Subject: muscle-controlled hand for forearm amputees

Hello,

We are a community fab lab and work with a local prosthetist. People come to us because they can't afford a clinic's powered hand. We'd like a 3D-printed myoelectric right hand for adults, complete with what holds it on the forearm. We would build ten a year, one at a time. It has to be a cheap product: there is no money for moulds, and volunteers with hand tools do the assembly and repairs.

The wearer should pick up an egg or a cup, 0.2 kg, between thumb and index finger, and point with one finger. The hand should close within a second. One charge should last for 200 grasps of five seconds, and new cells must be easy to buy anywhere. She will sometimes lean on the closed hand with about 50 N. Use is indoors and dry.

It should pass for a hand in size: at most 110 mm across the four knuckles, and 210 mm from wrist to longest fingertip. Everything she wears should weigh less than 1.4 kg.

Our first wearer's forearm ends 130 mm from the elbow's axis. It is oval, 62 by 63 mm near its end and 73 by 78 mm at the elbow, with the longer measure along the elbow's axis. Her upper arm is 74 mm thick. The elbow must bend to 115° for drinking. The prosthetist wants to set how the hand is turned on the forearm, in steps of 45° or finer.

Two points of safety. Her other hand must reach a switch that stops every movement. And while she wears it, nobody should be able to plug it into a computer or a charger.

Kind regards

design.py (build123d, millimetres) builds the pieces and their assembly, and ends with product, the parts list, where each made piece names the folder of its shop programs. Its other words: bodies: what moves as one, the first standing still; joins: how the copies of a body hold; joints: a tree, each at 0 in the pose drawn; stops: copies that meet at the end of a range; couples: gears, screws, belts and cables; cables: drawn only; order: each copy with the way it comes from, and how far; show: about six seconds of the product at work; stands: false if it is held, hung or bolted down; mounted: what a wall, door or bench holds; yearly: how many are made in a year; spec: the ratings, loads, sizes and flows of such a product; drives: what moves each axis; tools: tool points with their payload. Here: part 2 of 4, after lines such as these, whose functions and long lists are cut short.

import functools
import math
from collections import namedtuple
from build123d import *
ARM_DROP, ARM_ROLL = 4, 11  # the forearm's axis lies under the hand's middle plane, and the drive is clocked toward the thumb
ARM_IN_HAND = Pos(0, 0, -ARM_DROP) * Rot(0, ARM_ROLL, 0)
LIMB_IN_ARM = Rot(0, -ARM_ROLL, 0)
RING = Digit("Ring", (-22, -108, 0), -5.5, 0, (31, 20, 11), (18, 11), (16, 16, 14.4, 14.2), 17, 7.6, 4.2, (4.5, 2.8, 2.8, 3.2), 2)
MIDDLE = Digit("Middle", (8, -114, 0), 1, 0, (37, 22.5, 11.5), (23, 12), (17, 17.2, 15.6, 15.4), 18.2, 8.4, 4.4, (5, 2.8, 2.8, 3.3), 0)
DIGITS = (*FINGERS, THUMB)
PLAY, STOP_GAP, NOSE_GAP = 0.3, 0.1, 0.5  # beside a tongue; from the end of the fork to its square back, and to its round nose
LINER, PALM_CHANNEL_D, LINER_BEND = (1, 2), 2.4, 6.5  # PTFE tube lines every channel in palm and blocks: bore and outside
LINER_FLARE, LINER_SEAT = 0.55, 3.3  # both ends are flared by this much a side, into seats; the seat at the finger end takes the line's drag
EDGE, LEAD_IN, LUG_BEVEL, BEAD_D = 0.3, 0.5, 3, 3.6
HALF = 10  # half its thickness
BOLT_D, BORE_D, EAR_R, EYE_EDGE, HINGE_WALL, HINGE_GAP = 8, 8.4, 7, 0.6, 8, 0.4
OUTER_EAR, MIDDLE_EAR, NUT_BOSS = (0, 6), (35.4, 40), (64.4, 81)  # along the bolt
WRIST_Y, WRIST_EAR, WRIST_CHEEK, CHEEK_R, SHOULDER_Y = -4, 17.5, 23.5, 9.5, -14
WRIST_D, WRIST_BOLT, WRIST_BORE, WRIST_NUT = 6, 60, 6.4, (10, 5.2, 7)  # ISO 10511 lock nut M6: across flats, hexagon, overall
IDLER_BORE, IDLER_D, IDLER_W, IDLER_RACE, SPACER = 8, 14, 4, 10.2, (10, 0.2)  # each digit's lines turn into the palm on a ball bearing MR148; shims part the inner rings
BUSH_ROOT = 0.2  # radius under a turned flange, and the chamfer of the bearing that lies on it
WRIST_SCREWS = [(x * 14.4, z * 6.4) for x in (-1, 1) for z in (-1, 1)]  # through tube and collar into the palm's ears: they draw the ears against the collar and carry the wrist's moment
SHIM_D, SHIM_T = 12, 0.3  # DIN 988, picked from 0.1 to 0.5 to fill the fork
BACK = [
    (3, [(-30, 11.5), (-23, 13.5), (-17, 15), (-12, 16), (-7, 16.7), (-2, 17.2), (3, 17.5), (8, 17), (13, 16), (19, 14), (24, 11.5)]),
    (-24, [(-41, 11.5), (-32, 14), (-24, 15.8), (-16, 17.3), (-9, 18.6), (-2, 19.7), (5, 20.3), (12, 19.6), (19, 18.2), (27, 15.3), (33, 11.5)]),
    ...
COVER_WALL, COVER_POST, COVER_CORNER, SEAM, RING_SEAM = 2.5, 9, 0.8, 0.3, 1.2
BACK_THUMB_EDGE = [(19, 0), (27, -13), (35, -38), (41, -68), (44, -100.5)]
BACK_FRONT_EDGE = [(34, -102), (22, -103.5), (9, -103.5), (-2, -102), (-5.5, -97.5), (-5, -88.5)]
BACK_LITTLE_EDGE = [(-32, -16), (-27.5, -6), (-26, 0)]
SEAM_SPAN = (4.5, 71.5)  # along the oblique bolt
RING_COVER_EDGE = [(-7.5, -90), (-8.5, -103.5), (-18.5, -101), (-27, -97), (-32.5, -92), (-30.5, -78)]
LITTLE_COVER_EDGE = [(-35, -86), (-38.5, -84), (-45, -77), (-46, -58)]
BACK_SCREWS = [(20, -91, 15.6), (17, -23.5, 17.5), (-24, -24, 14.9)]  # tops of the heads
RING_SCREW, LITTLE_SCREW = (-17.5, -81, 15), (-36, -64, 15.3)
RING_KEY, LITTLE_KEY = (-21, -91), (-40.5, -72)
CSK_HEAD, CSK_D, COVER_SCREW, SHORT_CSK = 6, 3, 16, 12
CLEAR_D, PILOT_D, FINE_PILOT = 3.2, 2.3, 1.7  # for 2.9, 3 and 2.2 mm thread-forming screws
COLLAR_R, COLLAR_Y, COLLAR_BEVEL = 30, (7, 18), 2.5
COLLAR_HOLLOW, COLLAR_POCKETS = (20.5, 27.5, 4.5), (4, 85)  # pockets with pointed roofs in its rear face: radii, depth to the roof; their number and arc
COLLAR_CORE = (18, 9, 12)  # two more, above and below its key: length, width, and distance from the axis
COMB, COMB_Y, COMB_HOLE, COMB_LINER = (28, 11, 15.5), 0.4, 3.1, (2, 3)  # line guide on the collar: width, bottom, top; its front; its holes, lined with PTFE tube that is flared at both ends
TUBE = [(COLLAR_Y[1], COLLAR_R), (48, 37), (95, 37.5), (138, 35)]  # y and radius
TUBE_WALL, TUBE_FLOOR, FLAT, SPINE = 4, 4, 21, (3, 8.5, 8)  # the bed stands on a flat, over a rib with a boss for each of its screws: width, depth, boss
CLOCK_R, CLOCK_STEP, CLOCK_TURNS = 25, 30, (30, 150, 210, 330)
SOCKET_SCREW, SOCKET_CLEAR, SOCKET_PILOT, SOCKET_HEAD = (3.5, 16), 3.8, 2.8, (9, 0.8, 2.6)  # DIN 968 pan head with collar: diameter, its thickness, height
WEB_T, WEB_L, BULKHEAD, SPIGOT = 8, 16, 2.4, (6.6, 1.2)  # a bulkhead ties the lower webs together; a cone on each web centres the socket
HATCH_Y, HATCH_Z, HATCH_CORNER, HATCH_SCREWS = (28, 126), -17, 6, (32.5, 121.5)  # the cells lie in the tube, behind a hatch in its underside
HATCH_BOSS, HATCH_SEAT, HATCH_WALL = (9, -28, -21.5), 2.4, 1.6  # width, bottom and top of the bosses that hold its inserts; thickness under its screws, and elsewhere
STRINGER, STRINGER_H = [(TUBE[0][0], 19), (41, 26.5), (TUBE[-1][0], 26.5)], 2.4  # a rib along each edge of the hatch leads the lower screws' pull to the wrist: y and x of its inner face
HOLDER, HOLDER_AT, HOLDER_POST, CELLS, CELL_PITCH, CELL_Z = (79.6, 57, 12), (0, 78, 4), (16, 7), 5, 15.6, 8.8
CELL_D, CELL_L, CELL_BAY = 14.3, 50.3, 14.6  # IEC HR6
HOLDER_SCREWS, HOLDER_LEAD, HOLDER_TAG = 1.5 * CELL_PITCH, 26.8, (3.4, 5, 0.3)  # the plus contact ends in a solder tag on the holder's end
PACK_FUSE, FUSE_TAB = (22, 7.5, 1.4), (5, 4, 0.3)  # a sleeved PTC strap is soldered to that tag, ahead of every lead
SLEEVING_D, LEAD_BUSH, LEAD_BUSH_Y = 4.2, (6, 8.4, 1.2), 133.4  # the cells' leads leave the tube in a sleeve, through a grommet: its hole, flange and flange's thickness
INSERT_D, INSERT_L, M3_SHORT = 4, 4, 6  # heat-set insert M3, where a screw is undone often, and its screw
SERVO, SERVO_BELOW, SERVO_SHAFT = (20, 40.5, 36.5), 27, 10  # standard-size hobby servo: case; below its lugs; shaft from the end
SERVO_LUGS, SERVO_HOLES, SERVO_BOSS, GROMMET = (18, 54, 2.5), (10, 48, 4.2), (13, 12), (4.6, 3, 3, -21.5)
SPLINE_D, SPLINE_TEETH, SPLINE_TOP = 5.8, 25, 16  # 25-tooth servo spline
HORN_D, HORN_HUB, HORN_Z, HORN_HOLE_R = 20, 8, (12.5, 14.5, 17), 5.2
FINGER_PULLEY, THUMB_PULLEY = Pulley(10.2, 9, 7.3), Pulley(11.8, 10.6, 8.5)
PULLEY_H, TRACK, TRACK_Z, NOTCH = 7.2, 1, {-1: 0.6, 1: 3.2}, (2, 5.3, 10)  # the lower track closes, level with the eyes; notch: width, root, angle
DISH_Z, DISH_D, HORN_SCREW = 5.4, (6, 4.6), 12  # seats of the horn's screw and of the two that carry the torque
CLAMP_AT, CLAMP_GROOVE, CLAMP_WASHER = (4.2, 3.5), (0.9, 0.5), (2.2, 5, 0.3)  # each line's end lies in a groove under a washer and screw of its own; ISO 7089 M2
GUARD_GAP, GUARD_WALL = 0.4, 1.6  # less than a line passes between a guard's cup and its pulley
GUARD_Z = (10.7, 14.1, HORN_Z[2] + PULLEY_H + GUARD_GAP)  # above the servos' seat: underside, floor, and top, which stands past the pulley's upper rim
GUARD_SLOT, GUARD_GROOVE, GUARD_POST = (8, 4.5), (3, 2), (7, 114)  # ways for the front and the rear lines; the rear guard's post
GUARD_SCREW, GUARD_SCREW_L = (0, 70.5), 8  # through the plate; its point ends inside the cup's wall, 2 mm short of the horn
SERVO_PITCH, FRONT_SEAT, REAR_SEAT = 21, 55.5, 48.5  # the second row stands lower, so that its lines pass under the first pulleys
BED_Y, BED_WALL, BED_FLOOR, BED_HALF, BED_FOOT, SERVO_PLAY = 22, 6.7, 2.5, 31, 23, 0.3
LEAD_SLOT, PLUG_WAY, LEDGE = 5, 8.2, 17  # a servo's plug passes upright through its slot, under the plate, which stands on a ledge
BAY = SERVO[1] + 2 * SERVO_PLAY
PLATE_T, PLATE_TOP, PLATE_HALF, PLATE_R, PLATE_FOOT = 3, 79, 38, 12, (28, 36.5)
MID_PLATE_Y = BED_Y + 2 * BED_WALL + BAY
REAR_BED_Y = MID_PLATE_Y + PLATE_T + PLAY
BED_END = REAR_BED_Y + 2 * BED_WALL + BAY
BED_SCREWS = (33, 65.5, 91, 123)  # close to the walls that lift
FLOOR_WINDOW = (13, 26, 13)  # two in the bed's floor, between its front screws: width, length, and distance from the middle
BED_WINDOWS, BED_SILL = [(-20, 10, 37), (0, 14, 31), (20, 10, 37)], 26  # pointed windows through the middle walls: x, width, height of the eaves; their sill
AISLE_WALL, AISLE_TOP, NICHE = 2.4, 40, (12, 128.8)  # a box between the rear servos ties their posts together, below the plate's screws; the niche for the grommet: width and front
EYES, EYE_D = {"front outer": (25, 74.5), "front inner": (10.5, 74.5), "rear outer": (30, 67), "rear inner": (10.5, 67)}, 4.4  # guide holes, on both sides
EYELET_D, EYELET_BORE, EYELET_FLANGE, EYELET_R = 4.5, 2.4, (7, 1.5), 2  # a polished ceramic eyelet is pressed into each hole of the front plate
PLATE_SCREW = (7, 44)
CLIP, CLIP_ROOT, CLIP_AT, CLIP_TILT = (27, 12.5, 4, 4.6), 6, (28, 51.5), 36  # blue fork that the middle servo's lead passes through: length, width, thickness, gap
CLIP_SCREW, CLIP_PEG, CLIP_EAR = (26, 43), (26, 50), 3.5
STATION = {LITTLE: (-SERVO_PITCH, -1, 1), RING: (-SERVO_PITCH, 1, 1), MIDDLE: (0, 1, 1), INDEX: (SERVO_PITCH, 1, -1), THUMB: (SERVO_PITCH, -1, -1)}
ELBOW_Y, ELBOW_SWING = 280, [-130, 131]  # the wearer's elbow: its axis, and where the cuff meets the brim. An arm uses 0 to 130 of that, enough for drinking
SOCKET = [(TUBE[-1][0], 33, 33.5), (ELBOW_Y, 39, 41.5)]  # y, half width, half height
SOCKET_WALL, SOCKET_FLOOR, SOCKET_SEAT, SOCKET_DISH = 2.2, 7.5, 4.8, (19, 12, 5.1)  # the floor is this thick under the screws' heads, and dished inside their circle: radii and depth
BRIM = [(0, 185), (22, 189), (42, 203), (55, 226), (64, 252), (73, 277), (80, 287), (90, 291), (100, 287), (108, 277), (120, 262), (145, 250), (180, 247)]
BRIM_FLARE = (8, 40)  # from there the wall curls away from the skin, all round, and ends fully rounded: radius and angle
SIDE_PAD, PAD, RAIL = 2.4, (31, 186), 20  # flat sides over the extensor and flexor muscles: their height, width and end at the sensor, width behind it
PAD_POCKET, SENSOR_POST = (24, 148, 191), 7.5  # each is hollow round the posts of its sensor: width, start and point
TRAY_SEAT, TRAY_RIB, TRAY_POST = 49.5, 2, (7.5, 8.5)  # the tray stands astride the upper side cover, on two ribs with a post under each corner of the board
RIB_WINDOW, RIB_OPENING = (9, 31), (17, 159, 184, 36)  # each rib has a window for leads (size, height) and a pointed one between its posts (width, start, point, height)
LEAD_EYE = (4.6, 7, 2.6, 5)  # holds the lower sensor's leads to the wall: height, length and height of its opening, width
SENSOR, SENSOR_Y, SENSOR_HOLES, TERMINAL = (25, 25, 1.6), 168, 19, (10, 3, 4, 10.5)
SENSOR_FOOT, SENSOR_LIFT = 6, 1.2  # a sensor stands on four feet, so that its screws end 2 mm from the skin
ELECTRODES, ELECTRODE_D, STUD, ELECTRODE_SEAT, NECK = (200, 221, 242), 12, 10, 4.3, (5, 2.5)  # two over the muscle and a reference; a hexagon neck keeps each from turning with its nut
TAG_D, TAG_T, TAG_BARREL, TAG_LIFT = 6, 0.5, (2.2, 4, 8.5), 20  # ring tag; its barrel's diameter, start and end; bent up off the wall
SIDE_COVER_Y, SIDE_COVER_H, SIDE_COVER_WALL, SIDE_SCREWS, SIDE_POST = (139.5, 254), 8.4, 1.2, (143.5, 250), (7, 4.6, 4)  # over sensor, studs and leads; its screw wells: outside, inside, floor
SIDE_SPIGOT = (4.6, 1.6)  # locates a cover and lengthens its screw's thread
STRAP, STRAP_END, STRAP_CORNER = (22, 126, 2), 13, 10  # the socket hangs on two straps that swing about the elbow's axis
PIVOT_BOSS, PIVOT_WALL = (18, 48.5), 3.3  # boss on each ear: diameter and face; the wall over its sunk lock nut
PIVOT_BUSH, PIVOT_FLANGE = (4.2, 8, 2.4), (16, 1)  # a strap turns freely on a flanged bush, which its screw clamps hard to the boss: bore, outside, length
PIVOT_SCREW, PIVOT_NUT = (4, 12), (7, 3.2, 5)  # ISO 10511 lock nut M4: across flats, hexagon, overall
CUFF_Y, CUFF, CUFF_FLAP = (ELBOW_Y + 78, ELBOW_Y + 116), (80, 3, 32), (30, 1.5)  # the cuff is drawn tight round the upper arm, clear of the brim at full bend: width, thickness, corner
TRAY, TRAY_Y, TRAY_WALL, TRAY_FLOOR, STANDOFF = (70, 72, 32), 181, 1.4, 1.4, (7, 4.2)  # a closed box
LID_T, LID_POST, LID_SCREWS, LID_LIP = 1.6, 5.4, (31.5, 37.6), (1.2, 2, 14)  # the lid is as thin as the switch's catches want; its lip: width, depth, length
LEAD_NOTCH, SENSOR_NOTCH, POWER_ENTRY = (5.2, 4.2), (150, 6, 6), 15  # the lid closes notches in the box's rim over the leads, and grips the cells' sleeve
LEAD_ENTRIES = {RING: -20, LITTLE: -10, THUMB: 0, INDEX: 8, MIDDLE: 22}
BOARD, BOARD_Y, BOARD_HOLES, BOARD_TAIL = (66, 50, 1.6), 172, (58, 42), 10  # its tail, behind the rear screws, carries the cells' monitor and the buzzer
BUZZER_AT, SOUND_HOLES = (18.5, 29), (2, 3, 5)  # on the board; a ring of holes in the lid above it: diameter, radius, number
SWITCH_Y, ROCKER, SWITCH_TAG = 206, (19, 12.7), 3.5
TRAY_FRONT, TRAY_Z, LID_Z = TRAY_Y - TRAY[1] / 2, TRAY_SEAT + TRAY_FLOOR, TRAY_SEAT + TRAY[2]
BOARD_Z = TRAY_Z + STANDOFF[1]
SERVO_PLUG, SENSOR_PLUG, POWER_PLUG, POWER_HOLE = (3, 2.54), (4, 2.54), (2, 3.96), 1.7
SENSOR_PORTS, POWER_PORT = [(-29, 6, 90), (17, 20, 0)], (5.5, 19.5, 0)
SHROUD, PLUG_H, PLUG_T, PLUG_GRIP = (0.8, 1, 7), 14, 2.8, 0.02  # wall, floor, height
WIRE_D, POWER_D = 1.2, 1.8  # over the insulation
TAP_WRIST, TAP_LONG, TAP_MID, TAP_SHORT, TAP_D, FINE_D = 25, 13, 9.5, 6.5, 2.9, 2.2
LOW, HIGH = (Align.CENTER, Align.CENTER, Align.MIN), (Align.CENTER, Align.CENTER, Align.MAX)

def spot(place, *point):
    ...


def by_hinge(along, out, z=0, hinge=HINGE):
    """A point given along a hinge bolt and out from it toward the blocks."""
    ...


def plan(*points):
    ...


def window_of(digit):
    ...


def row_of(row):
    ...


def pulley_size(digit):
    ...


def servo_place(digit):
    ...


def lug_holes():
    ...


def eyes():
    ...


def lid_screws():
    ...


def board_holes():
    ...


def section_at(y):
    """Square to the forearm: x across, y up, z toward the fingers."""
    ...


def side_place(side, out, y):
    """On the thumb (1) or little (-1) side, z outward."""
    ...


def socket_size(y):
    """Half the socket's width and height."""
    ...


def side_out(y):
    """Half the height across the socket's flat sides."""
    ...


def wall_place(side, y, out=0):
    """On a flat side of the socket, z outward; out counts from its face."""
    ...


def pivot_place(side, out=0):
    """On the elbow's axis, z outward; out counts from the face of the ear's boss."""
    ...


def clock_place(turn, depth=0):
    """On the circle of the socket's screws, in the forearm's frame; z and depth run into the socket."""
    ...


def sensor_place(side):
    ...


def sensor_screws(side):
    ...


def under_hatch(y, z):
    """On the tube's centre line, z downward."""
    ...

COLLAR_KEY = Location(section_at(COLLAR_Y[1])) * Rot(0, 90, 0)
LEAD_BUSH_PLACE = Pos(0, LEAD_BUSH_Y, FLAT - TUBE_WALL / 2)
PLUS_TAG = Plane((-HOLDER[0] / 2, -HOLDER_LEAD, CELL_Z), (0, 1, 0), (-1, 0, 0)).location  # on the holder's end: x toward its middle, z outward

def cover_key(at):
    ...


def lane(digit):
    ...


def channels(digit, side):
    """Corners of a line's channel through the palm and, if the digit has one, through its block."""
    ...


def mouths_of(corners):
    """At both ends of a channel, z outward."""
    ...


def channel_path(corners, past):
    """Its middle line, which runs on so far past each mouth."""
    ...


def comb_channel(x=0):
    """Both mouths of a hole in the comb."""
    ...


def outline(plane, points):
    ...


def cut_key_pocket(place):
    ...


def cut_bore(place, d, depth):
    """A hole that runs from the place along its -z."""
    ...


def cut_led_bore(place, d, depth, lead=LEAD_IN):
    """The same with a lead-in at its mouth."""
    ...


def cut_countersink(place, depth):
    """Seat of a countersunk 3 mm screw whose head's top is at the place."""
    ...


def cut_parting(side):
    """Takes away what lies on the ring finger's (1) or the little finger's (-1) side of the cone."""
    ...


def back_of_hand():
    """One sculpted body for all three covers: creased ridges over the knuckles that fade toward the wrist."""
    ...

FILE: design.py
def make_back_cover():
    skin = back_of_hand()
    with BuildPart() as hollow:
        add(Pos(0, 0, -COVER_WALL) * skin)
        with Locations(*plan(*BACK_SCREWS)):
            Cylinder(COVER_POST / 2, 3 * HALF, align=LOW, mode=Mode.SUBTRACT)
        rim = [(x - 2 * COVER_WALL, y) for x, y in BACK_THUMB_EDGE]
        extrude(outline(Plane.XY, [(rim[0][0], HALF), *rim, (rim[-1][0], BACK[-1][0]), (2 * rim[-1][0], BACK[-1][0]), (2 * rim[-1][0], HALF)]), 3 * HALF, dir=(0, 0, 1), mode=Mode.SUBTRACT)
    with BuildPart() as cover:
        with BuildSketch(Plane.XY.offset(HALF)) as shape:
            with BuildLine():
                Spline(*BACK_THUMB_EDGE)
                Polyline(BACK_THUMB_EDGE[-1], *BACK_FRONT_EDGE, *plan(by_hinge(SEAM_SPAN[1], -SEAM), by_hinge(SEAM_SPAN[0], -SEAM)), *BACK_LITTLE_EDGE, BACK_THUMB_EDGE[0])
            make_face()
            fillet(shape.vertices(), COVER_CORNER)
        extrude(amount=2 * HALF, dir=(0, 0, 1))
        add(skin, mode=Mode.INTERSECT)
        add(hollow.part, mode=Mode.SUBTRACT)
        for screw in BACK_SCREWS:
            cut_countersink(Pos(*screw), HALF)
    return cover.part


def small_cover(edge, other, screw, key):
    skin = back_of_hand()
    with BuildPart() as cover:
        with BuildSketch(Plane.XY.offset(HALF)) as shape:
            Polygon(*plan(*edge), align=None)
            fillet(shape.vertices(), COVER_CORNER)
        extrude(amount=2 * HALF, dir=(0, 0, 1))
        add(skin, mode=Mode.INTERSECT)
        cut_parting(other)
        cut_countersink(Pos(*screw), HALF)
        cut_key_pocket(cover_key(key))
    return cover.part


def make_ring_cover():
    return small_cover([by_hinge(MIDDLE_EAR[1] - 1, RING_SEAM), by_hinge(SEAM_SPAN[1] - RING_SEAM, RING_SEAM), *RING_COVER_EDGE], -1, RING_SCREW, RING_KEY)


def make_little_cover():
    return small_cover([by_hinge(SEAM_SPAN[0], SEAM), by_hinge(window_of(RING)[0] - 2.5, SEAM), *LITTLE_COVER_EDGE, by_hinge(SEAM_SPAN[0] + 1, 3)], 1, LITTLE_SCREW, LITTLE_KEY)


# ================================================================ collar and chassis
def make_collar():
    (front, rear), cheek = COLLAR_Y, WRIST_CHEEK - WRIST_EAR - SHIM_T
    with BuildPart() as collar:
        with BuildSketch(section_at(rear)):
            with Locations((0, -ARM_DROP)):
                Circle(COLLAR_R)
        extrude(amount=rear - front)
        chamfer(collar.faces().sort_by(Axis.Y)[0].edges(), COLLAR_BEVEL)  # the lines pass clear of this rim
        chamfer(collar.faces().sort_by(Axis.Y)[-1].edges(), 0.6)
        inner, outer, depth = COLLAR_HOLLOW
        hollow = [(inner, rear), (outer, rear), (outer, rear - depth), ((inner + outer) / 2, rear - depth - (outer - inner) / 2), (inner, rear - depth)]
        axis, (count, arc) = Axis((0, 0, -ARM_DROP), (0, 1, 0)), COLLAR_POCKETS
        for k in range(count):
            revolve(outline(Plane.XY.offset(-ARM_DROP), hollow).rotate(axis, k * 360 / count - arc / 2), axis, arc, mode=Mode.SUBTRACT)
        length, width, off = COLLAR_CORE
        for z in (-ARM_DROP - off, -ARM_DROP + off):
            core = [(rear, z - width / 2), (rear, z + width / 2), (rear - depth, z + width / 2), (rear - depth - width / 2, z), (rear - depth, z - width / 2)]
            extrude(outline(Plane.YZ, core), length / 2, both=True, mode=Mode.SUBTRACT)
        for start in (WRIST_EAR + SHIM_T, -WRIST_CHEEK):
            with BuildSketch(Plane.YZ.offset(start)):
                with Locations((WRIST_Y, 0)):
                    Circle(CHEEK_R)
                    Rectangle(front - WRIST_Y, 2 * CHEEK_R, align=(Align.MIN, Align.CENTER))
            extrude(amount=cheek)
            cut_led_bore(Pos(start, WRIST_Y, 0) * Rot(0, -90, 0), WRIST_BORE, cheek)
        with Locations((0, COMB_Y, COMB[1])):
            Box(COMB[0], front - COMB_Y, COMB[2] - COMB[1], align=(Align.CENTER, Align.MIN, Align.MIN))
        chamfer(collar.edges().filter_by(Axis.Y).group_by(Axis.Z)[-1], 2)
        for digit in DIGITS:
            for mouth in mouths_of(comb_channel(lane(digit))):
                cut_led_bore(mouth, COMB_HOLE, COMB[2] - COMB[1], EDGE)
        for x, z in WRIST_SCREWS:
            cut_led_bore(Pos(x, rear, z) * Rot(-90, 0, 0), CLEAR_D, rear - front)
        cut_key_pocket(ARM_IN_HAND * COLLAR_KEY)
    return collar.part


def tube_body(wall, start, end):
    skin = [(r - wall, y) for y, r in TUBE]
    with BuildPart() as body:
        with BuildSketch():
            with BuildLine():
                Spline(*skin)
                Polyline(skin[-1], (0, skin[-1][1]), (0, skin[0][1]), skin[0])
            make_face()
        revolve(axis=Axis.Y)
        with Locations((0, start, FLAT - wall)):
            Box(4 * COLLAR_R, end - start, 4 * COLLAR_R, align=(Align.CENTER, Align.MIN, Align.MAX), mode=Mode.INTERSECT)
    return body.part


def hatch_box(play, mode):
    with BuildSketch(Plane.YZ) as opening:
        with Locations((HATCH_Y[0] + play, HATCH_Z)):
            RectangleRounded(HATCH_Y[1] - HATCH_Y[0] - 2 * play, COLLAR_R, HATCH_CORNER, align=(Align.MIN, Align.MAX))
    extrude(opening.sketch, 2 * COLLAR_R, both=True, mode=mode)


def wrist_screws():
    """In the forearm's frame, z toward the socket, where their heads bear."""
    return [Pos(spot(ARM_IN_HAND.inverse(), x, COLLAR_Y[1] + TUBE_FLOOR, z)) * Rot(-90, 0, 0) for x, z in WRIST_SCREWS]


def make_chassis_tube():
    front, rear, (boss, low, high) = TUBE[0][0], TUBE[-1][0], HATCH_BOSS
    outside, middle, inside = (tube_body(wall, start, rear + 1) for wall, start in ((0, front - 1), (TUBE_WALL / 2, front - 1), (TUBE_WALL, front + TUBE_FLOOR)))
    screws = [clock_place(turn).position for turn in CLOCK_TURNS]
    with BuildPart() as tube:
        with Locations((0, front, FLAT)):
            Box(SPINE[0], BED_SCREWS[-1] - front, SPINE[1], align=(Align.CENTER, Align.MIN, Align.MAX))
        with Locations(*[(0, y, FLAT) for y in BED_SCREWS]):
            Cylinder(SPINE[2] / 2, SPINE[1], align=HIGH)
        with Locations(*[(0, HOLDER_AT[1] + side * HOLDER_SCREWS, FLAT) for side in (-1, 1)]):
            Box(*HOLDER_POST, FLAT - HOLDER_AT[2], align=HIGH)
        with BuildSketch(section_at(rear)):  # webs from the side walls to the socket's screws, above and below the holder's way in
            for at in screws:
                with Locations((at.X + math.copysign(WEB_T, at.X), at.Z)):
                    SlotCenterToCenter(2 * WEB_T, WEB_T)
                    if at.Z > 0:
                        Rectangle(3 * WEB_T, WEB_T, align=(Align.CENTER, Align.MIN))
        extrude(amount=WEB_L)
        with Locations((0, rear, screws[-1].Z + WEB_T / 2)):
            Box(4 * COLLAR_R, BULKHEAD, COLLAR_R, align=(Align.CENTER, Align.MAX, Align.MAX))
        with Locations((0, front, high)):
            Box(boss, HATCH_Y[0] - front, 2 * WEB_T, align=(Align.CENTER, Align.MIN, Align.MAX))
        stringer = [(0, 0), (0, STRINGER_H), (2 * WEB_T, STRINGER_H + 2 * WEB_T), (2 * WEB_T, 0)]
        for side in (-1, 1):
            loft([outline(section_at(y), [(side * (face + x), HATCH_Z + z) for x, z in stringer]) for y, face in STRINGER], ruled=True)
        add(middle, mode=Mode.INTERSECT)
        add(outside - inside)
        hatch_box(0, Mode.SUBTRACT)
        with BuildSketch(Plane.XY.offset(low)):  # a boss reaches over each end of the hatch
            for y, end in zip(HATCH_SCREWS, (front, rear)):
                with Locations((0, (y + end) / 2)):
                    Rectangle(boss, abs(end - y))
                with Locations((0, y)):
                    Circle(boss / 2)
        extrude(amount=high - low)
        for y in HATCH_SCREWS:
            cut_bore(under_hatch(y, low), INSERT_D, INSERT_L + 1)
        for turn in CLOCK_TURNS:
            with Locations(clock_place(turn)):
                Cone(SPIGOT[0] / 2, SPIGOT[0] / 2 - SPIGOT[1], SPIGOT[1], align=LOW)
            cut_led_bore(clock_place(turn, SPIGOT[1]), SOCKET_PILOT, SOCKET_SCREW[1] - SOCKET_SEAT + SPIGOT[1] + 1.5, EDGE)
        for place in wrist_screws():
            cut_bore(place, CLEAR_D, TUBE_FLOOR)
        cut_key_pocket(COLLAR_KEY)
        for y in BED_SCREWS:
            cut_led_bore(Pos(0, y, FLAT), PILOT_D, SPINE[1])
        for side in (-1, 1):
            cut_led_bore(under_hatch(HOLDER_AT[1] + side * HOLDER_SCREWS, HOLDER_AT[2]), PILOT_D, SHORT_CSK - 1)
        cut_bore(LEAD_BUSH_PLACE * Pos(0, 0, TUBE_WALL / 2), LEAD_BUSH[0], TUBE_WALL)
    return tube.part


def make_cell_hatch():
    outside, inside, (boss, low, _) = tube_body(0, TUBE[0][0], TUBE[-1][0]), tube_body(HATCH_WALL, TUBE[0][0], TUBE[-1][0]), HATCH_BOSS
    with BuildPart() as hatch:
        add(outside)
        add(inside, mode=Mode.SUBTRACT)
        with Locations(*[(0, y, low) for y in HATCH_SCREWS]):
            Cylinder(boss / 2 + 1, boss, align=HIGH)
        add(outside, mode=Mode.INTERSECT)
        hatch_box(SEAM, Mode.INTERSECT)
        for y in HATCH_SCREWS:
            cut_bore(Pos(0, y, low), CLEAR_D, HATCH_SEAT)
            cut_bore(Pos(0, y, low - HATCH_SEAT), 6.2, boss)
    return hatch.part


def make_servo_bed():
    slope = BED_HALF - BED_FOOT
    front_wall = [(-BED_FOOT, FLAT), (BED_FOOT, FLAT), (BED_HALF, FLAT + slope), (BED_HALF, FRONT_SEAT), (-BED_HALF, FRONT_SEAT), (-BED_HALF, FLAT + slope)]
    aisle, start = SERVO_PITCH - SERVO[0] / 2 - SERVO_PLAY, BED_Y - PLATE_T
    with BuildPart() as bed:
        with BuildSketch(Plane.XY.offset(FLAT)):
            with Locations((0, start)):
                Rectangle(2 * BED_FOOT, REAR_BED_Y - start, align=(Align.CENTER, Align.MIN))
                Rectangle(2 * aisle, BED_END - start, align=(Align.CENTER, Align.MIN))
            with Locations(*[(side * FLOOR_WINDOW[2], sum(BED_SCREWS[:2]) / 2) for side in (-1, 1)]):
                RectangleRounded(*FLOOR_WINDOW[:2], 3, mode=Mode.SUBTRACT)
        extrude(amount=BED_FLOOR)
        for y in (BED_Y + BED_WALL, MID_PLATE_Y):
            extrude(outline(section_at(y), front_wall), BED_WALL, dir=(0, -1, 0))
        with Locations((0, start, FLAT)):
            Box(2 * LEDGE, PLATE_T, PLATE_FOOT[1] - FLAT, align=(Align.CENTER, Align.MIN, Align.MIN))
        with Locations(*[(side * (aisle + BED_HALF) / 2, y, FLAT) for side in (-1, 1) for y in (REAR_BED_Y + BED_WALL / 2, BED_END - BED_WALL / 2)]):
            Box(BED_HALF - aisle, BED_WALL, REAR_SEAT - FLAT, align=LOW)
        with BuildSketch(Plane.XY.offset(FLAT)):
            with Locations((0, (REAR_BED_Y + BED_END) / 2)):
                Rectangle(2 * aisle, BED_END - REAR_BED_Y)
                Rectangle(2 * (aisle - AISLE_WALL), BAY - AISLE_WALL, mode=Mode.SUBTRACT)
        extrude(amount=AISLE_TOP - FLAT)
        with Locations((0, NICHE[1], FLAT)):
            Box(NICHE[0], BED_WALL, AISLE_TOP - FLAT, align=(Align.CENTER, Align.MIN, Align.MIN), mode=Mode.SUBTRACT)
        for x, width, eaves in BED_WINDOWS:
            window = [(x - width / 2, BED_SILL), (x + width / 2, BED_SILL), (x + width / 2, eaves), (x, eaves + width / 2), (x - width / 2, eaves)]
            extrude(outline(section_at(MID_PLATE_Y - BED_WALL), window), 3 * BED_WALL, dir=(0, 1, 0), mode=Mode.SUBTRACT)
        with Locations((0, GUARD_POST[1], FLAT)):
            Cylinder(GUARD_POST[0] / 2, REAR_SEAT + GUARD_Z[0] - FLAT, align=LOW)
        cut_led_bore(Pos(0, GUARD_POST[1], REAR_SEAT + GUARD_Z[0]), PILOT_D, TAP_MID - 2)
        for digit in DIGITS:
            low = PLATE_FOOT[1] - PLUG_WAY - FRONT_SEAT if STATION[digit][1] > 0 else GROMMET[3] - LEAD_SLOT / 2
            with Locations(servo_place(digit) * Pos(0, -SERVO_SHAFT, low)):
                Box(LEAD_SLOT, 2 * BED_WALL, 2 * SERVO_BELOW, align=(Align.CENTER, Align.MAX, Align.MIN), mode=Mode.SUBTRACT)
            for hole in lug_holes():
                cut_led_bore(servo_place(digit) * Pos(*hole), PILOT_D, TAP_MID - SERVO_LUGS[2] + 1.5)
        for y in (BED_Y + BED_WALL, MID_PLATE_Y):
            for side in (-1, 1):
                cut_bore(Pos(side * PLATE_SCREW[0], y, PLATE_SCREW[1]) * Rot(-90, 0, 0), PILOT_D, BED_WALL)
        cut_bore(Location(section_at(BED_Y)) * Pos(*CLIP_SCREW), FINE_PILOT, BED_WALL)
        for y in BED_SCREWS:
            cut_bore(Pos(0, y, FLAT + BED_FLOOR), CLEAR_D, BED_FLOOR)
    return bed.part


def plate_holes():
    """x, y and diameter of every hole in a guide plate."""
    fixings = [(-PLATE_SCREW[0], PLATE_SCREW[1]), PLATE_SCREW, GUARD_SCREW, CLIP_SCREW, CLIP_PEG]
    return [*[(*eye, EYE_D) for eye in eyes()], *[(*at, CLEAR_D) for at in fixings]]


def plate_lean():
    """Slope of a guide plate's sides, from its foot to the round corner."""
    foot, centre = PLATE_FOOT, (PLATE_HALF - PLATE_R, PLATE_TOP - PLATE_R)
    return math.atan2(centre[1] - foot[1], centre[0] - foot[0]) - math.asin(PLATE_R / math.dist(centre, foot))


def make_guide_plate():
    corner = PLATE_FOOT[0] + (PLATE_TOP - PLATE_FOOT[1]) / math.tan(plate_lean())
    with BuildPart() as plate:
        with BuildSketch() as shape:
            Polygon((-PLATE_FOOT[0], PLATE_FOOT[1]), PLATE_FOOT, (corner, PLATE_TOP), (-corner, PLATE_TOP), align=None)
            fillet(shape.vertices().group_by(Axis.Y)[-1], PLATE_R)
            fillet(shape.vertices().group_by(Axis.Y)[0], 2)
            for x, y, d in plate_holes():
                with Locations((x, y)):
                    Circle(d / 2, mode=Mode.SUBTRACT)
        extrude(amount=PLATE_T)
    return plate.part


def make_lead_clip():
    length, width, thick, gap = CLIP
    screw_at, peg_at = ((Vector(at) - Vector(CLIP_AT)).rotate(Axis.Z, -CLIP_TILT) for at in (CLIP_SCREW, CLIP_PEG))
    with BuildPart() as clip:
        with BuildSketch() as shape:
            with Locations((length / 2 - CLIP_ROOT, 0)):
                Rectangle(length, width)
            with Locations((length, 0)):
                SlotOverall(2 * length - 4, gap, mode=Mode.SUBTRACT)
            fillet(shape.vertices().group_by(Axis.X)[-1] + shape.vertices().group_by(Axis.X)[0], 1.5)
            with Locations(screw_at):
                Circle(CLIP_EAR)
                Circle(FINE_D / 2 + 0.1, mode=Mode.SUBTRACT)
        extrude(amount=thick)
        with Locations(peg_at):  # in a hole of the plate
            Cylinder((CLEAR_D - PLAY) / 2, PLATE_T - 0.5, align=HIGH)
    return clip.part


def pulley(size):
    rim, closing, opening = size
    low, high = TRACK_Z[-1], TRACK_Z[1]
    profile = [(0, 0), (rim, 0), (rim, low), (closing, low), (closing, low + TRACK), (rim, low + TRACK + rim - closing), (rim, high), (opening, high),
               (opening, high + TRACK), (rim, PULLEY_H - 0.4), (rim, PULLEY_H), (0, PULLEY_H)]
    with BuildPart() as wheel:
        revolve(outline(Plane.XZ, profile), Axis.Z)
        # Each line comes up through the notch and along the groove. To tension it, its washer is eased, its end pulled and the washer screwed down again
        with Locations((NOTCH[1], 0, 0)):
            Box(rim, NOTCH[0], PULLEY_H, align=(Align.MIN, Align.CENTER, Align.MIN), mode=Mode.SUBTRACT)
        with Locations((NOTCH[1], 0, PULLEY_H)):
            Box(CLAMP_GROOVE[0], 2 * rim, CLAMP_GROOVE[1], align=(Align.MIN, Align.CENTER, Align.MAX), mode=Mode.SUBTRACT)
        for at, seat, d in ((0, DISH_D[0], CLEAR_D), (-HORN_HOLE_R, DISH_D[1], FINE_PILOT), (HORN_HOLE_R, DISH_D[1], FINE_PILOT)):  # the outer two run on through the horn
            with Locations((0, at, PULLEY_H)):
                CounterBoreHole(d / 2, seat / 2, PULLEY_H - DISH_Z)
        for side in (-1, 1):
            cut_bore(Pos(CLAMP_AT[0], side * CLAMP_AT[1], PULLEY_H), FINE_PILOT, PULLEY_H)
    return wheel.part


def make_pulley(): return pulley(FINGER_PULLEY)
def make_thumb_pulley(): return pulley(THUMB_PULLEY)


def add_cups(row):
    for digit in row_of(row):
        with Locations(servo_place(digit) * Pos(0, 0, GUARD_Z[0])):
            Cylinder(pulley_size(digit).rim + GUARD_GAP + GUARD_WALL, GUARD_Z[2] - GUARD_Z[0], align=LOW)


def cut_cups(row):
    """A cup round each pulley keeps a slack line in its track; its floor sits on the servo, round the output's boss."""
    for digit in row_of(row):
        top = servo_place(digit) * Pos(0, 0, GUARD_Z[2])
        cut_bore(top, 2 * (pulley_size(digit).rim + GUARD_GAP), GUARD_Z[2] - GUARD_Z[1])
        cut_bore(top, SERVO_BOSS[0] + PLAY, GUARD_Z[2] - GUARD_Z[0])

def make_front_guard():
    """It also backs the front plate at its eyes, and takes the lines' pull from there straight to the servos' bosses."""
    under, floor, top = (FRONT_SEAT + z for z in GUARD_Z)
    reach, half = servo_place(MIDDLE).position.Y - BED_Y, SERVO_PITCH + FINGER_PULLEY.rim + GUARD_GAP + GUARD_WALL
    from_plate = (Align.CENTER, Align.MIN, Align.MIN)
    with BuildPart() as guard:
        with Locations((0, BED_Y, under)):
            Box(2 * half, reach, top - under, align=from_plate)
        add_cups(1)
        cut_cups(1)
        with Locations(*[(x, BED_Y, floor) for x, z in eyes() if z > floor]):
            Box(GUARD_SLOT[0], reach + GUARD_SLOT[1], top - floor, align=from_plate, mode=Mode.SUBTRACT)
        with Locations(*[(x, BED_Y, under) for x, z in eyes() if z < floor]):
            Box(GUARD_GROOVE[0], 2 * reach, GUARD_GROOVE[1], align=from_plate, mode=Mode.SUBTRACT)
        cut_led_bore(Location(section_at(BED_Y)) * Pos(*GUARD_SCREW), PILOT_D, reach - FINGER_PULLEY.rim)
    return guard.part


def make_rear_guard():
    under, floor, top = (REAR_SEAT + z for z in GUARD_Z)
    with BuildPart() as guard:
        with Locations((0, GUARD_POST[1], under)):
            Box(2 * SERVO_PITCH, GUARD_POST[0] + 2, floor - under, align=LOW)
        add_cups(-1)
        cut_cups(-1)
        with Locations((0, GUARD_POST[1], floor)):  # open toward the fingers
            Box(4 * SERVO_PITCH, SERVO_PITCH, top - floor, align=(Align.CENTER, Align.MAX, Align.MIN), mode=Mode.SUBTRACT)
        cut_bore(Pos(0, GUARD_POST[1], floor), CLEAR_D, floor - under)
    return guard.part


# ================================================================ socket and tray
def socket_core():
    """What lies inside the middle of the socket's wall."""
    with BuildPart() as core:
        for y in (SOCKET[0][0], ELBOW_Y + STRAP[0]):
            with BuildSketch(section_at(y)):
                Ellipse(*(size - SOCKET_WALL / 2 for size in socket_size(y)))
        loft()
    return core.part


def brim_ring(ahead, out, y=None):
    """A closed curve that follows the brim, so far ahead of it and out from the wall's inner face; with y, its shadow on that section."""
    per_degree, steps = math.radians(SOCKET[-1][1]), 40
    unrolled = Edge.make_spline([Vector(turn * per_degree, at) for turn, at in BRIM], [(1, 0), (1, 0)], scale=False)
    half = [unrolled @ (k / steps) + (unrolled % (k / steps)).rotate(Axis.Z, 90) * ahead for k in range(steps + 1)]
    points = []
    for point in half + [Vector(-p.X, p.Y) for p in half[-2:0:-1]]:
        turn, at = math.radians(point.X / per_degree), y or point.Y
        wide, high = (size - SOCKET_WALL + out for size in socket_size(at))
        points.append(Vector(wide * math.cos(turn), at, high * math.sin(turn)))
    return Wire(Edge.make_spline(points, periodic=True, parameters=list(range(2 * steps + 1))))


def socket_shell():
    """Lofted up the inside, over the flared lip and down the outside."""
    (radius, angle), start = BRIM_FLARE, SOCKET[0][0]
    with BuildLine():
        inner = CenterArc((0, radius), radius, -90, angle)
        outer = CenterArc((0, radius), radius - SOCKET_WALL, angle - 90, -angle)
        tip = TangentArc(inner @ 1, outer @ 0, tangent=inner % 1)
    floor, foot = brim_ring(0, 0, start + SOCKET_FLOOR), brim_ring(0, SOCKET_WALL, start)
    lip = [[brim_ring(*plan(arc @ (k / 4))[0]) for k in range(5)] for arc in (inner, tip, outer)]
    skins = [face for rings in ([floor, lip[0][0]], *lip, [lip[-1][-1], foot]) for face in Shell.make_loft(rings).faces()]
    return Solid(Shell([Face(floor), *skins, Face(foot)])).fix()


def pointed(width, start, point, middle=0):
    """Corners (across, y) of an opening whose far end prints without support."""
    return [(middle - width / 2, start), (middle + width / 2, start), (middle + width / 2, point - width / 2), (middle, point), (middle - width / 2, point - width / 2)]


def make_socket():
    start, (boss, face), (post, deep) = SOCKET[0][0], PIVOT_BOSS, TRAY_POST
    posts, shell, core = [(x, BOARD_Y + y) for x, y in board_holes()], socket_shell(), socket_core()
    with BuildPart() as fittings:
        for width, end in (PAD, (RAIL, ELBOW_Y - boss)):
            extrude(outline(Plane.YZ, [(start, -side_out(start)), (end, -side_out(end)), (end, side_out(end)), (start, side_out(start))]), width / 2, both=True)
        with BuildSketch():
            Polygon(*pointed(*PAD_POCKET), align=None)
            with Locations((0, SENSOR_Y)):
                with GridLocations(SENSOR_HOLES, SENSOR_HOLES, 2, 2):
                    Circle(SENSOR_POST / 2, mode=Mode.SUBTRACT)
        extrude(amount=face, both=True, mode=Mode.SUBTRACT)
        with BuildSketch():  # the ears' bosses, ramped toward the hand to print without support
            with Locations((0, ELBOW_Y)):
                Circle(boss / 2)
                Rectangle(boss, boss + 1, align=(Align.CENTER, Align.MAX))
        extrude(amount=face, both=True)
        for side in (-1, 1):
            ramp_foot = (ELBOW_Y - boss, side * side_out(ELBOW_Y - boss))
            extrude(outline(Plane.YZ, [ramp_foot, (ELBOW_Y - boss / 2, side * face), (ELBOW_Y - 2 * boss, side * face), (ELBOW_Y - 2 * boss, side * side_out(ELBOW_Y - 2 * boss))]), boss, both=True, mode=Mode.SUBTRACT)
        with Locations(*[(x, start, 0) for x, _ in posts[::2]]):
            Box(TRAY_RIB, posts[-1][1] + post / 2 - start, TRAY_SEAT, align=(Align.CENTER, Align.MIN, Align.MIN))
        with BuildSketch(Plane.XY.offset(TRAY_SEAT)):
            with Locations(*posts):
                Polygon((0, -post), (post / 2, -post / 2), (post / 2, post / 2), (-post / 2, post / 2), (-post / 2, -post / 2), align=None)
        extrude(amount=-deep)
        with Locations((0, SENSOR_NOTCH[0], RIB_WINDOW[1])):
            with GridLocations(BOARD_HOLES[0], 0, 2, 1):
                Box(2 * TRAY_RIB, RIB_WINDOW[0], RIB_WINDOW[0], rotation=(45, 0, 0), mode=Mode.SUBTRACT)
        for x, _ in posts[::2]:
            extrude(outline(Plane.YZ.offset(x), [corner[::-1] for corner in pointed(*RIB_OPENING)]), TRAY_RIB, both=True, mode=Mode.SUBTRACT)
        high, long, gap, width = LEAD_EYE
        with BuildSketch():
            with Locations(Pos(socket_size(SENSOR_NOTCH[0])[0] - SOCKET_WALL, SENSOR_NOTCH[0]) * Rot(0, 0, -90)):
                Trapezoid(long + 2 * (high + SOCKET_WALL + 1), high + SOCKET_WALL, 45, align=(Align.CENTER, Align.MIN))
                Rectangle(long, gap + SOCKET_WALL, align=(Align.CENTER, Align.MIN), mode=Mode.SUBTRACT)
        extrude(amount=width / 2, both=True)
        add(core, mode=Mode.SUBTRACT)
    with BuildPart() as socket:
        add(shell)
        add(fittings.part)
        with Locations(section_at(start + SOCKET_FLOOR)):
            Cone(*SOCKET_DISH, align=LOW, mode=Mode.SUBTRACT)
        sink = (SPIGOT[0] + PLAY - SOCKET_CLEAR) / 2
        with Locations(*[LIMB_IN_ARM.inverse() * clock_place(turn, SOCKET_FLOOR) for turn in range(0, 360, CLOCK_STEP)]):
            CounterBoreHole(SOCKET_CLEAR / 2, SOCKET_HEAD[0] / 2 + PLAY, SOCKET_FLOOR - SOCKET_SEAT, SOCKET_FLOOR)
            with Locations((0, 0, -SOCKET_FLOOR)):
                Cone(SOCKET_CLEAR / 2 + sink, SOCKET_CLEAR / 2, sink, align=LOW, mode=Mode.SUBTRACT)
        for x, y in posts:
            cut_led_bore(Pos(x, y, TRAY_SEAT), PILOT_D, TAP_LONG - (BOARD_Z + BOARD[2] - TRAY_SEAT) + 1)
        for side in (-1, 1):
            with Locations(sensor_place(side)):
                with GridLocations(SENSOR_HOLES, SENSOR_HOLES, 2, 2):
                    Cylinder(SENSOR_FOOT / 2, 2 * SENSOR_LIFT, align=HIGH)
            for place in sensor_screws(side):
                cut_bore(place, FINE_PILOT, TAP_SHORT - SENSOR[2] + 0.8)
            for y in SIDE_SCREWS:
                with Locations(wall_place(side, y)):
                    Cylinder(SIDE_SPIGOT[0] / 2, SIDE_SPIGOT[1], align=LOW)
                cut_bore(wall_place(side, y, SIDE_SPIGOT[1]), FINE_PILOT, TAP_SHORT - SIDE_POST[2] + SIDE_SPIGOT[1] + 0.8)
            for y in ELECTRODES:
                seat = wall_place(side, y, -ELECTRODE_SEAT)
                cut_bore(wall_place(side, y), CLEAR_D, ELECTRODE_SEAT)
                cut_bore(seat, ELECTRODE_D + 0.6, 3)
                with BuildSketch(Plane(seat)):
                    RegularPolygon((NECK[0] + PLAY) / 2, 6, major_radius=False, rotation=30)
                extrude(amount=NECK[1] + PLAY, mode=Mode.SUBTRACT)
            cut_bore(pivot_place(side), PIVOT_SCREW[0] + PLAY, PIVOT_WALL)
            with BuildSketch(Plane(pivot_place(side, -PIVOT_WALL))):  # the lock nut and the screw's end lie below the face that meets the skin
                RegularPolygon((PIVOT_NUT[0] + PLAY) / 2, 6, major_radius=False, rotation=30)
            extrude(amount=-2 * PIVOT_NUT[2], mode=Mode.SUBTRACT)
    return socket.part


def make_side_cover():
    """Its origin lies on the socket's flat side, at the sensor's middle. The notch that the leads leave free is a drain."""
    start, end = (y - SENSOR_Y for y in SIDE_COVER_Y)
    with BuildPart() as cover:
        with BuildSketch() as shape:
            with Locations((0, start)):
                Rectangle(PAD[0], PAD[1] - SIDE_COVER_Y[0], align=(Align.CENTER, Align.MIN))
                Rectangle(RAIL, end - start, align=(Align.CENTER, Align.MIN))
            fillet(shape.vertices(), 2)
        extrude(amount=SIDE_COVER_H)
        offset(amount=-SIDE_COVER_WALL, openings=cover.faces().sort_by(Axis.Z)[0])
        chamfer(cover.faces().sort_by(Axis.Z)[-1].edges(), LEAD_IN)
        for y in SIDE_SCREWS:
            with Locations((0, y - SENSOR_Y, SIDE_COVER_H)):
                Cylinder(SIDE_POST[0] / 2, SIDE_COVER_H, align=HIGH)
                CounterBoreHole(FINE_D / 2 + 0.1, SIDE_POST[1] / 2, SIDE_COVER_H - SIDE_POST[2])
            cut_bore(Pos(0, y - SENSOR_Y, SIDE_SPIGOT[1]), SIDE_SPIGOT[0] + 2 * PLAY, SIDE_SPIGOT[1])
        with Locations((0, SENSOR_NOTCH[0] - SENSOR_Y, 0)):
            with GridLocations(PAD[0], 0, 2, 1):
                Box(4 * SIDE_COVER_WALL, SENSOR_NOTCH[1], SENSOR_LIFT + SENSOR[2] + TERMINAL[2] - 1, align=LOW, mode=Mode.SUBTRACT)
    return cover.part


def make_strap():
    with BuildPart() as strap:
        with BuildSketch():
            with Locations((0, STRAP[1] / 2 - STRAP_END)):
                RectangleRounded(*STRAP[:2], STRAP_CORNER)
            Circle((PIVOT_BUSH[1] + PLAY) / 2, mode=Mode.SUBTRACT)
        extrude(amount=STRAP[2])
    return strap.part


def tray_plan(z, wall):
    """The box's inside, or with its wall and screw posts its outside."""
    with BuildSketch(Plane.XY.offset(z)) as shape:
        with Locations((0, TRAY_Y)):
            RectangleRounded(*(size + 2 * (wall - TRAY_WALL) for size in TRAY[:2]), 2 + wall)
        if wall:
            with Locations(*lid_screws()):
                Circle(LID_POST / 2)
    return shape.sketch


def make_tray():
    with BuildPart() as tray:
        extrude(tray_plan(TRAY_SEAT, TRAY_WALL), TRAY[2])
        extrude(tray_plan(TRAY_Z, 0), TRAY[2], mode=Mode.SUBTRACT)
        for x, y in board_holes():  # four screws hold board and tray, through these bosses into the socket's posts
            with Locations((x, BOARD_Y + y, TRAY_Z)):
                Cylinder(STANDOFF[0] / 2, STANDOFF[1], align=LOW)
            cut_bore(Pos(x, BOARD_Y + y, BOARD_Z), CLEAR_D, BOARD_Z - TRAY_SEAT)
        for x, y in lid_screws():
            cut_bore(Pos(x, y, LID_Z), FINE_PILOT, TAP_SHORT - LID_T + 1)
        with Locations(*[(x, TRAY_FRONT, LID_Z) for x in LEAD_ENTRIES.values()]):
            Box(LEAD_NOTCH[0], 4 * TRAY_WALL, LEAD_NOTCH[1], align=HIGH, mode=Mode.SUBTRACT)
        with BuildSketch(section_at(TRAY_FRONT)):
            with Locations((POWER_ENTRY, LID_Z)):
                SlotOverall(2 * SLEEVING_D, SLEEVING_D, rotation=90)
        extrude(amount=-2 * TRAY_WALL, mode=Mode.SUBTRACT)
        with Locations(*[(side * TRAY[0] / 2, SENSOR_NOTCH[0], LID_Z) for side in (-1, 1)]):
            Box(4 * TRAY_WALL, *SENSOR_NOTCH[1:], align=HIGH, mode=Mode.SUBTRACT)
    return tray.part


def make_tray_lid():
    """The controller under it has no USB socket: a wearer's electrodes must not be wired to a computer."""
    (lip, depth, length), room = LID_LIP, [size - 2 * (TRAY_WALL + PLAY) for size in TRAY[:2]]
    with BuildPart() as lid:
        extrude(tray_plan(LID_Z, TRAY_WALL), LID_T)
        with BuildSketch(Plane.XY.offset(LID_Z)):  # a lip in the box's rear corners
            with Locations((0, TRAY_Y)):
                RectangleRounded(*room, 2)
                Rectangle(room[0] - 2 * lip, room[1] - 2 * lip, mode=Mode.SUBTRACT)
                Rectangle(2 * ROCKER[0], TRAY[1], mode=Mode.SUBTRACT)
            with Locations((0, TRAY_Y + room[1] / 2)):
                Rectangle(TRAY[0], 2 * length, mode=Mode.INTERSECT)
        extrude(amount=-depth)
        with Locations((0, SWITCH_Y, LID_Z)):
            Box(ROCKER[0] + PLAY, ROCKER[1] + PLAY, LID_T, align=LOW, mode=Mode.SUBTRACT)
        for x, y in lid_screws():
            cut_bore(Pos(x, y, LID_Z + LID_T), FINE_D + 0.2, LID_T)
        with Locations((BUZZER_AT[0], BOARD_Y + BUZZER_AT[1], LID_Z + LID_T)):
            with PolarLocations(*SOUND_HOLES[1:]):
                Hole(SOUND_HOLES[0] / 2, LID_T)
    return lid.part


def make_control_board():
    with BuildPart() as board:
        with BuildSketch():
            with Locations((0, BOARD_TAIL / 2)):
                RectangleRounded(BOARD[0], BOARD[1] + BOARD_TAIL, 2)
            with Locations(*board_holes()):
                Circle(CLEAR_D / 2, mode=Mode.SUBTRACT)
            with Locations(*[(POWER_PORT[0] + x, POWER_PORT[1]) for x in poles(POWER_PLUG)]):
                Circle(POWER_HOLE / 2, mode=Mode.SUBTRACT)
        extrude(amount=BOARD[2])
    return board.part


# ================================================================ bought parts
def make_servo_case():
    """The origin is on the output's axis, under the lugs."""
    middle, top = SERVO[1] / 2 - SERVO_SHAFT, SERVO[2] - SERVO_BELOW
    with BuildPart() as case:
        with BuildSketch(Plane.XY.offset(-SERVO_BELOW)):
            with Locations((0, middle)):
                RectangleRounded(SERVO[0], SERVO[1], 1.2)
        extrude(amount=SERVO[2])
        chamfer(case.faces().sort_by(Axis.Z)[-1].edges(), 0.8)
        with BuildSketch():
            with Locations((0, middle)):
                RectangleRounded(SERVO_LUGS[0], SERVO_LUGS[1], 1.5)
            with Locations(*lug_holes()):
                Circle(SERVO_HOLES[2] / 2, mode=Mode.SUBTRACT)
        extrude(amount=SERVO_LUGS[2])
        with BuildSketch(Plane.XY.offset(top)):
            with Locations((0, 8)):
                SlotOverall(26, 11, rotation=90)
        extrude(amount=1.2)
        with Locations((0, 0, top)):
            Cylinder(SERVO_BOSS[0] / 2, SERVO_BOSS[1] - top, align=LOW)
        with Locations((0, -SERVO_SHAFT, GROMMET[3])):
            Box(*GROMMET[:3], align=(Align.CENTER, Align.MAX, Align.CENTER))
        cut_bore(Pos(0, 0, SERVO_BOSS[1]), 6.1, 8)
    return case.part


def spline_section(z):
    with BuildSketch(Plane.XY.offset(z)) as teeth:
        Polygon(*[Vector(SPLINE_D / 2 - 0.25 * (k % 2), 0).rotate(Axis.Z, k * 180 / SPLINE_TEETH) for k in range(2 * SPLINE_TEETH)], align=None)
    return teeth.sketch


def make_servo_output():
    with BuildPart() as output:
        with Locations((0, 0, SERVO_BOSS[1] - 7.95)):
            Cylinder(3, HORN_Z[0] - SERVO_BOSS[1] + 7.95, align=LOW)
        extrude(spline_section(HORN_Z[0]), SPLINE_TOP - HORN_Z[0])
        cut_bore(Pos(0, 0, SPLINE_TOP), 3, 7)
    return output.part


def make_servo_horn():
    with BuildPart() as horn:
        with Locations((0, 0, HORN_Z[0])):
            Cylinder(HORN_HUB / 2, HORN_Z[1] - HORN_Z[0], align=LOW)
        with Locations((0, 0, HORN_Z[1])):
            Cylinder(HORN_D / 2, HORN_Z[2] - HORN_Z[1], align=LOW)
        extrude(spline_section(HORN_Z[0]), SPLINE_TOP - HORN_Z[0], mode=Mode.SUBTRACT)
        cut_bore(Pos(0, 0, HORN_Z[2]), CLEAR_D, 2)
        for side in (-1, 1):
            cut_bore(Pos(0, side * HORN_HOLE_R, HORN_Z[2]), FINE_PILOT, HORN_Z[2] - HORN_Z[1])
    return horn.part


def screw(d, length, head, point, drive):
    """head: its outline from the shank up; point: length and radius of the tip; drive: "hex", "cross" or "slot", size and depth."""
    with BuildPart() as piece:
        revolve(outline(Plane.XZ, [(0, -length), (point[1], -length), (d / 2, point[0] - length), *head, (0, head[-1][1])]), Axis.Z)
        with BuildSketch(Plane.XY.offset(head[-1][1])):
            if drive[0] == "hex":
                RegularPolygon(drive[1] / 2, 6, major_radius=False)
            else:
                for turn in (0, 90) if drive[0] == "cross" else (30,):
                    Rectangle(drive[1], d / 4, rotation=turn)
        extrude(amount=-drive[2], mode=Mode.SUBTRACT)
    return piece.part


def button_bolt(length, d=BOLT_D):
    """ISO 7380, M4 to M8."""
    r, high, key = {4: (3.8, 2.2, 2.5), 6: (5.25, 3.3, 4), 8: (7, 4.4, 5)}[d]
    head = [(d / 2, 0), (r, 0), (r, 0.16 * high), (0.9 * r, 0.4 * high), (0.7 * r, 0.75 * high), (0.44 * r, high)]
    return screw(d, length, head, (0.6, d / 2 - 0.6), ("hex", key, 0.6 * high))


def make_socket_screw():
    (d, length), (collar, thick, high) = SOCKET_SCREW, SOCKET_HEAD
    return screw(d, length, [(d / 2, 0), (collar / 2, 0), (collar / 2, thick), (0.95 * d, thick), (0.62 * d, high)], (0.8 * d, 0.1 * d), ("cross", d, d / 2))


def make_button_screw():
    return screw(3, M3_SHORT, [(1.5, 0), (2.85, 0), (2.85, 0.3), (2.2, 1.1), (1.3, 1.65)], (0.3, 1.2), ("hex", 2, 1))


def tapping_screw(d, length):
    return screw(d, length, [(d / 2, 0), (0.95 * d, 0), (0.95 * d, 0.48 * d), (0.62 * d, 0.83 * d)], (0.8 * d, 0.1 * d), ("cross", d, d / 2))


def countersunk_screw(length):
    return screw(CSK_D, length, [(CSK_D / 2, (CSK_D - CSK_HEAD) / 2), (CSK_HEAD / 2, 0)], (3.6, 0.1), ("slot", CSK_HEAD, 0.7))


def nut(d, across, high):
    with BuildPart() as piece:
        with BuildSketch():
            RegularPolygon(across / 2, 6, major_radius=False)
        extrude(amount=high)
        revolve(outline(Plane.XZ, [(d / 2, 0), (across / 2, 0), (0.6 * across, 0.07 * across), (0.6 * across, high - 0.07 * across), (across / 2, high), (d / 2, high)]), Axis.Z, mode=Mode.INTERSECT)
    return piece.part


def locking_nut(d, across, high, overall):
    steel, crown = nut(d, across, high), 0.47 * across
    with BuildPart() as piece:
        add(steel)
        revolve(outline(Plane.XZ, [(d / 2, high), (crown, high), (crown, overall - 0.07 * across), (0.4 * across, overall), (d / 2, overall)]), Axis.Z)
    return piece.part


TAG_TAIL = Pos(0, -TAG_D / 2, TAG_T / 2) * Rot(90 - TAG_LIFT, 0, 0)  # z along the tail, toward the hand


def make_ring_tag():
    with BuildPart() as tag:
        Cylinder(TAG_D / 2, TAG_T, align=LOW)
        Hole(CLEAR_D / 2)
        with Locations(TAG_TAIL * Pos(0, 0, -0.2)):
            Box(TAG_BARREL[0] - 0.4, TAG_T - 0.1, TAG_BARREL[1] - TAG_D / 2 + 1.2, align=LOW)
        with Locations(TAG_TAIL * Pos(0, 0.6, TAG_BARREL[1] - TAG_D / 2 + 0.5)):
            Cylinder(TAG_BARREL[0] / 2, TAG_BARREL[2] - TAG_BARREL[1], align=LOW)
    return tag.part


def ring(bore, d, high, align=LOW):
    """A washer, shim, insert or bearing ring."""
    with BuildPart() as piece:
        Cylinder(d / 2, high, align=align)
        Hole(bore / 2)
    return piece.part


def make_inner_ring():
    with BuildPart() as race:
        add(ring(IDLER_BORE, IDLER_RACE, IDLER_W))
        chamfer(race.edges().filter_by(GeomType.CIRCLE).sort_by(SortBy.RADIUS)[:2], BUSH_ROOT)
    return race.part


def liner(corners, size=LINER, flare=LINER_FLARE):
    """PTFE tube as it lies in its channel, with both ends flared by a hot iron."""
    bore, r, path = size[0] / 2, size[1] / 2, channel_path(corners, -flare)
    with BuildPart() as tube:
        with BuildSketch(Plane(path @ 0, z_dir=path % 0)):
            Circle(r)
            Circle(bore, mode=Mode.SUBTRACT)
        sweep(path=path)
        for mouth in mouths_of(corners):
            revolve(mouth.location * outline(Plane.XZ, [(bore, -flare), (r, -flare), (r + flare, 0), (bore + flare, 0)]), Axis(mouth.origin, mouth.z_dir))
    return tube.part


def make_comb_liner(): return liner(comb_channel(), COMB_LINER, EDGE)
def palm_liner(digit, side): return liner(channels(digit, side)[0])
def block_liner(digit, side): return liner(channels(digit, side)[1])


def make_grommet():
    hole, flange, thick = LEAD_BUSH
    with BuildPart() as grommet:
        Cylinder(flange / 2, TUBE_WALL + 2 * thick)
        fillet(grommet.edges().filter_by(GeomType.CIRCLE), thick / 2)
        Cylinder(flange, TUBE_WALL, mode=Mode.SUBTRACT)
        Cylinder(hole / 2, TUBE_WALL)
        Hole(SLEEVING_D / 2)
    return grommet.part


def make_pack_fuse():
    """The origin is under the tab that lies on the holder's tag."""
    with BuildPart() as fuse:
        with Locations((FUSE_TAB[0] - HOLDER_TAG[0] / 2, 0, 0)):
            Box(*PACK_FUSE, align=(Align.MIN, Align.CENTER, Align.MIN))
            with Locations((PACK_FUSE[0] / 2, 0, 0)):
                Box(PACK_FUSE[0] + 2 * FUSE_TAB[0], *FUSE_TAB[1:], align=LOW)
    return fuse.part


def make_eyelet():
    """The origin is under its flange."""
    flange, high = EYELET_FLANGE
    with BuildPart() as eyelet:
        Cylinder(flange / 2, high, align=LOW)
        Cylinder(EYELET_D / 2, PLATE_T, align=HIGH)
        Hole(EYELET_BORE / 2)
        fillet(eyelet.faces().sort_by(Axis.Z)[-1].inner_wires()[0].edges(), EYELET_R)
        fillet(eyelet.faces().sort_by(Axis.Z)[0].edges(), EDGE)
    return eyelet.part


def make_cuff():
    (wide, thick, corner), length = CUFF, CUFF_Y[1] - CUFF_Y[0]
    with BuildPart() as cuff:
        with BuildSketch(section_at(CUFF_Y[1])):
            RectangleRounded(wide, 2 * PIVOT_BOSS[1], corner)
            RectangleRounded(wide - 2 * thick, 2 * (PIVOT_BOSS[1] - thick), corner - thick, mode=Mode.SUBTRACT)
        extrude(amount=length)
        with Locations(side_place(-1, wide / 2, sum(CUFF_Y) / 2)):  # the hook-and-loop tab, behind the arm
            Box(CUFF_FLAP[0], length - 6, CUFF_FLAP[1], align=LOW)
    return cuff.part


def make_sensor_module():
    with BuildPart() as module:
        with BuildSketch():
            RectangleRounded(SENSOR[0], SENSOR[1], 2)
            with Locations(*[(k * SENSOR_HOLES / 2, k * SENSOR_HOLES / 2) for k in (-1, 1)]):
                Circle(1.25, mode=Mode.SUBTRACT)
        extrude(amount=SENSOR[2])
        with BuildSketch(Plane.XY.offset(SENSOR[2])):  # amplifiers and gain trimmer
            with Locations((3.5, -2), (-3.5, 2)):
                Rectangle(4, 6)
            with Locations((8, -8)):
                Circle(2.2)
        extrude(amount=1.6)
        with BuildSketch(Plane.XY.offset(SENSOR[2])):  # terminals of the supply and of the electrodes
            with Locations((0, -TERMINAL[3]), (0, TERMINAL[3])):
                Rectangle(*TERMINAL[:2])
        extrude(amount=TERMINAL[2])
    return module.part


def make_electrode():
    with BuildPart() as electrode:
        with BuildSketch(Plane.XZ):
            with BuildLine():
                Polyline((0, -2.6), (0, STUD), (1.5, STUD), (1.5, 0), (ELECTRODE_D / 2, 0), (ELECTRODE_D / 2, -1))
                TangentArc((0, -2.6), (ELECTRODE_D / 2, -1), tangent=(1, 0))
            make_face()
        revolve(axis=Axis.Z)
        with BuildSketch():
            RegularPolygon(NECK[0] / 2, 6, major_radius=False, rotation=30)
        extrude(amount=NECK[1])
    return electrode.part


def cell_rows():
    return [(k - (CELLS - 1) / 2) * CELL_PITCH for k in range(CELLS)]


def make_cell_holder():
    with BuildPart() as holder:
        with BuildSketch():
            RectangleRounded(HOLDER[0], HOLDER[1], 1.5)
        extrude(amount=HOLDER[2])
        with Locations(*[(x, 0, CELL_Z) for x in cell_rows()]):
            Cylinder(CELL_BAY / 2, CELL_L, rotation=(90, 0, 0), mode=Mode.SUBTRACT)
        for side in (-1, 1):  # the leads run from the two end contacts along the side walls to one end
            cut_bore(Pos(-HOLDER[0] / 2, side * HOLDER_LEAD, CELL_Z) * Rot(0, -90, 0), POWER_D + 0.4, HOLDER[0] / 2 + side * cell_rows()[-1] + 1)
            cut_countersink(Pos(side * HOLDER_SCREWS, 0, 2), 2)
            with Locations((side * HOLDER_SCREWS, 0, 2)):
                Box(9, 9, HOLDER[2], align=LOW, mode=Mode.SUBTRACT)
        with Locations(PLUS_TAG):
            Box(*HOLDER_TAG, align=LOW)
    return holder.part


def make_cell():
    with BuildPart() as cell:
        Cylinder(CELL_D / 2, CELL_L - 1.2, align=LOW)
        chamfer(cell.edges().filter_by(GeomType.CIRCLE), 0.4)
        Cylinder(2.55, CELL_L, align=LOW)
    return cell.part


def make_switch():
    with BuildPart() as switch:
        Box(*ROCKER, 11, align=HIGH)
        Box(21, 15, 2, align=LOW)
        extrude(outline(Plane.XZ, [(-8.3, 2), (8.3, 2), (8.3, 5.1), (0, 3.1), (-8.3, 3.1)]), 5, both=True)
        with Locations((-SWITCH_TAG, 0, -11), (SWITCH_TAG, 0, -11)):
            Box(0.8, 4.8, 6.1, align=HIGH)
    return switch.part


def plug_section(kind, grow):
    """Two bevelled corners key the plug."""
    with BuildSketch() as section:
        Rectangle(kind[0] * kind[1] + 2 * grow, PLUG_T + 2 * grow)
        chamfer(section.vertices().group_by(Axis.Y)[-1], 0.7)
    return section.sketch


def poles(kind):
    return [(k - (kind[0] - 1) / 2) * kind[1] for k in range(kind[0])]


def cut_poles(kind):
    """Ways for the header's pins and for the wires that are crimped to meet them."""
    with Locations(*[(x, 0, 0) for x in poles(kind)]):
        Cylinder(0.25 * kind[1] + 0.1, PLUG_H, align=LOW, mode=Mode.SUBTRACT)
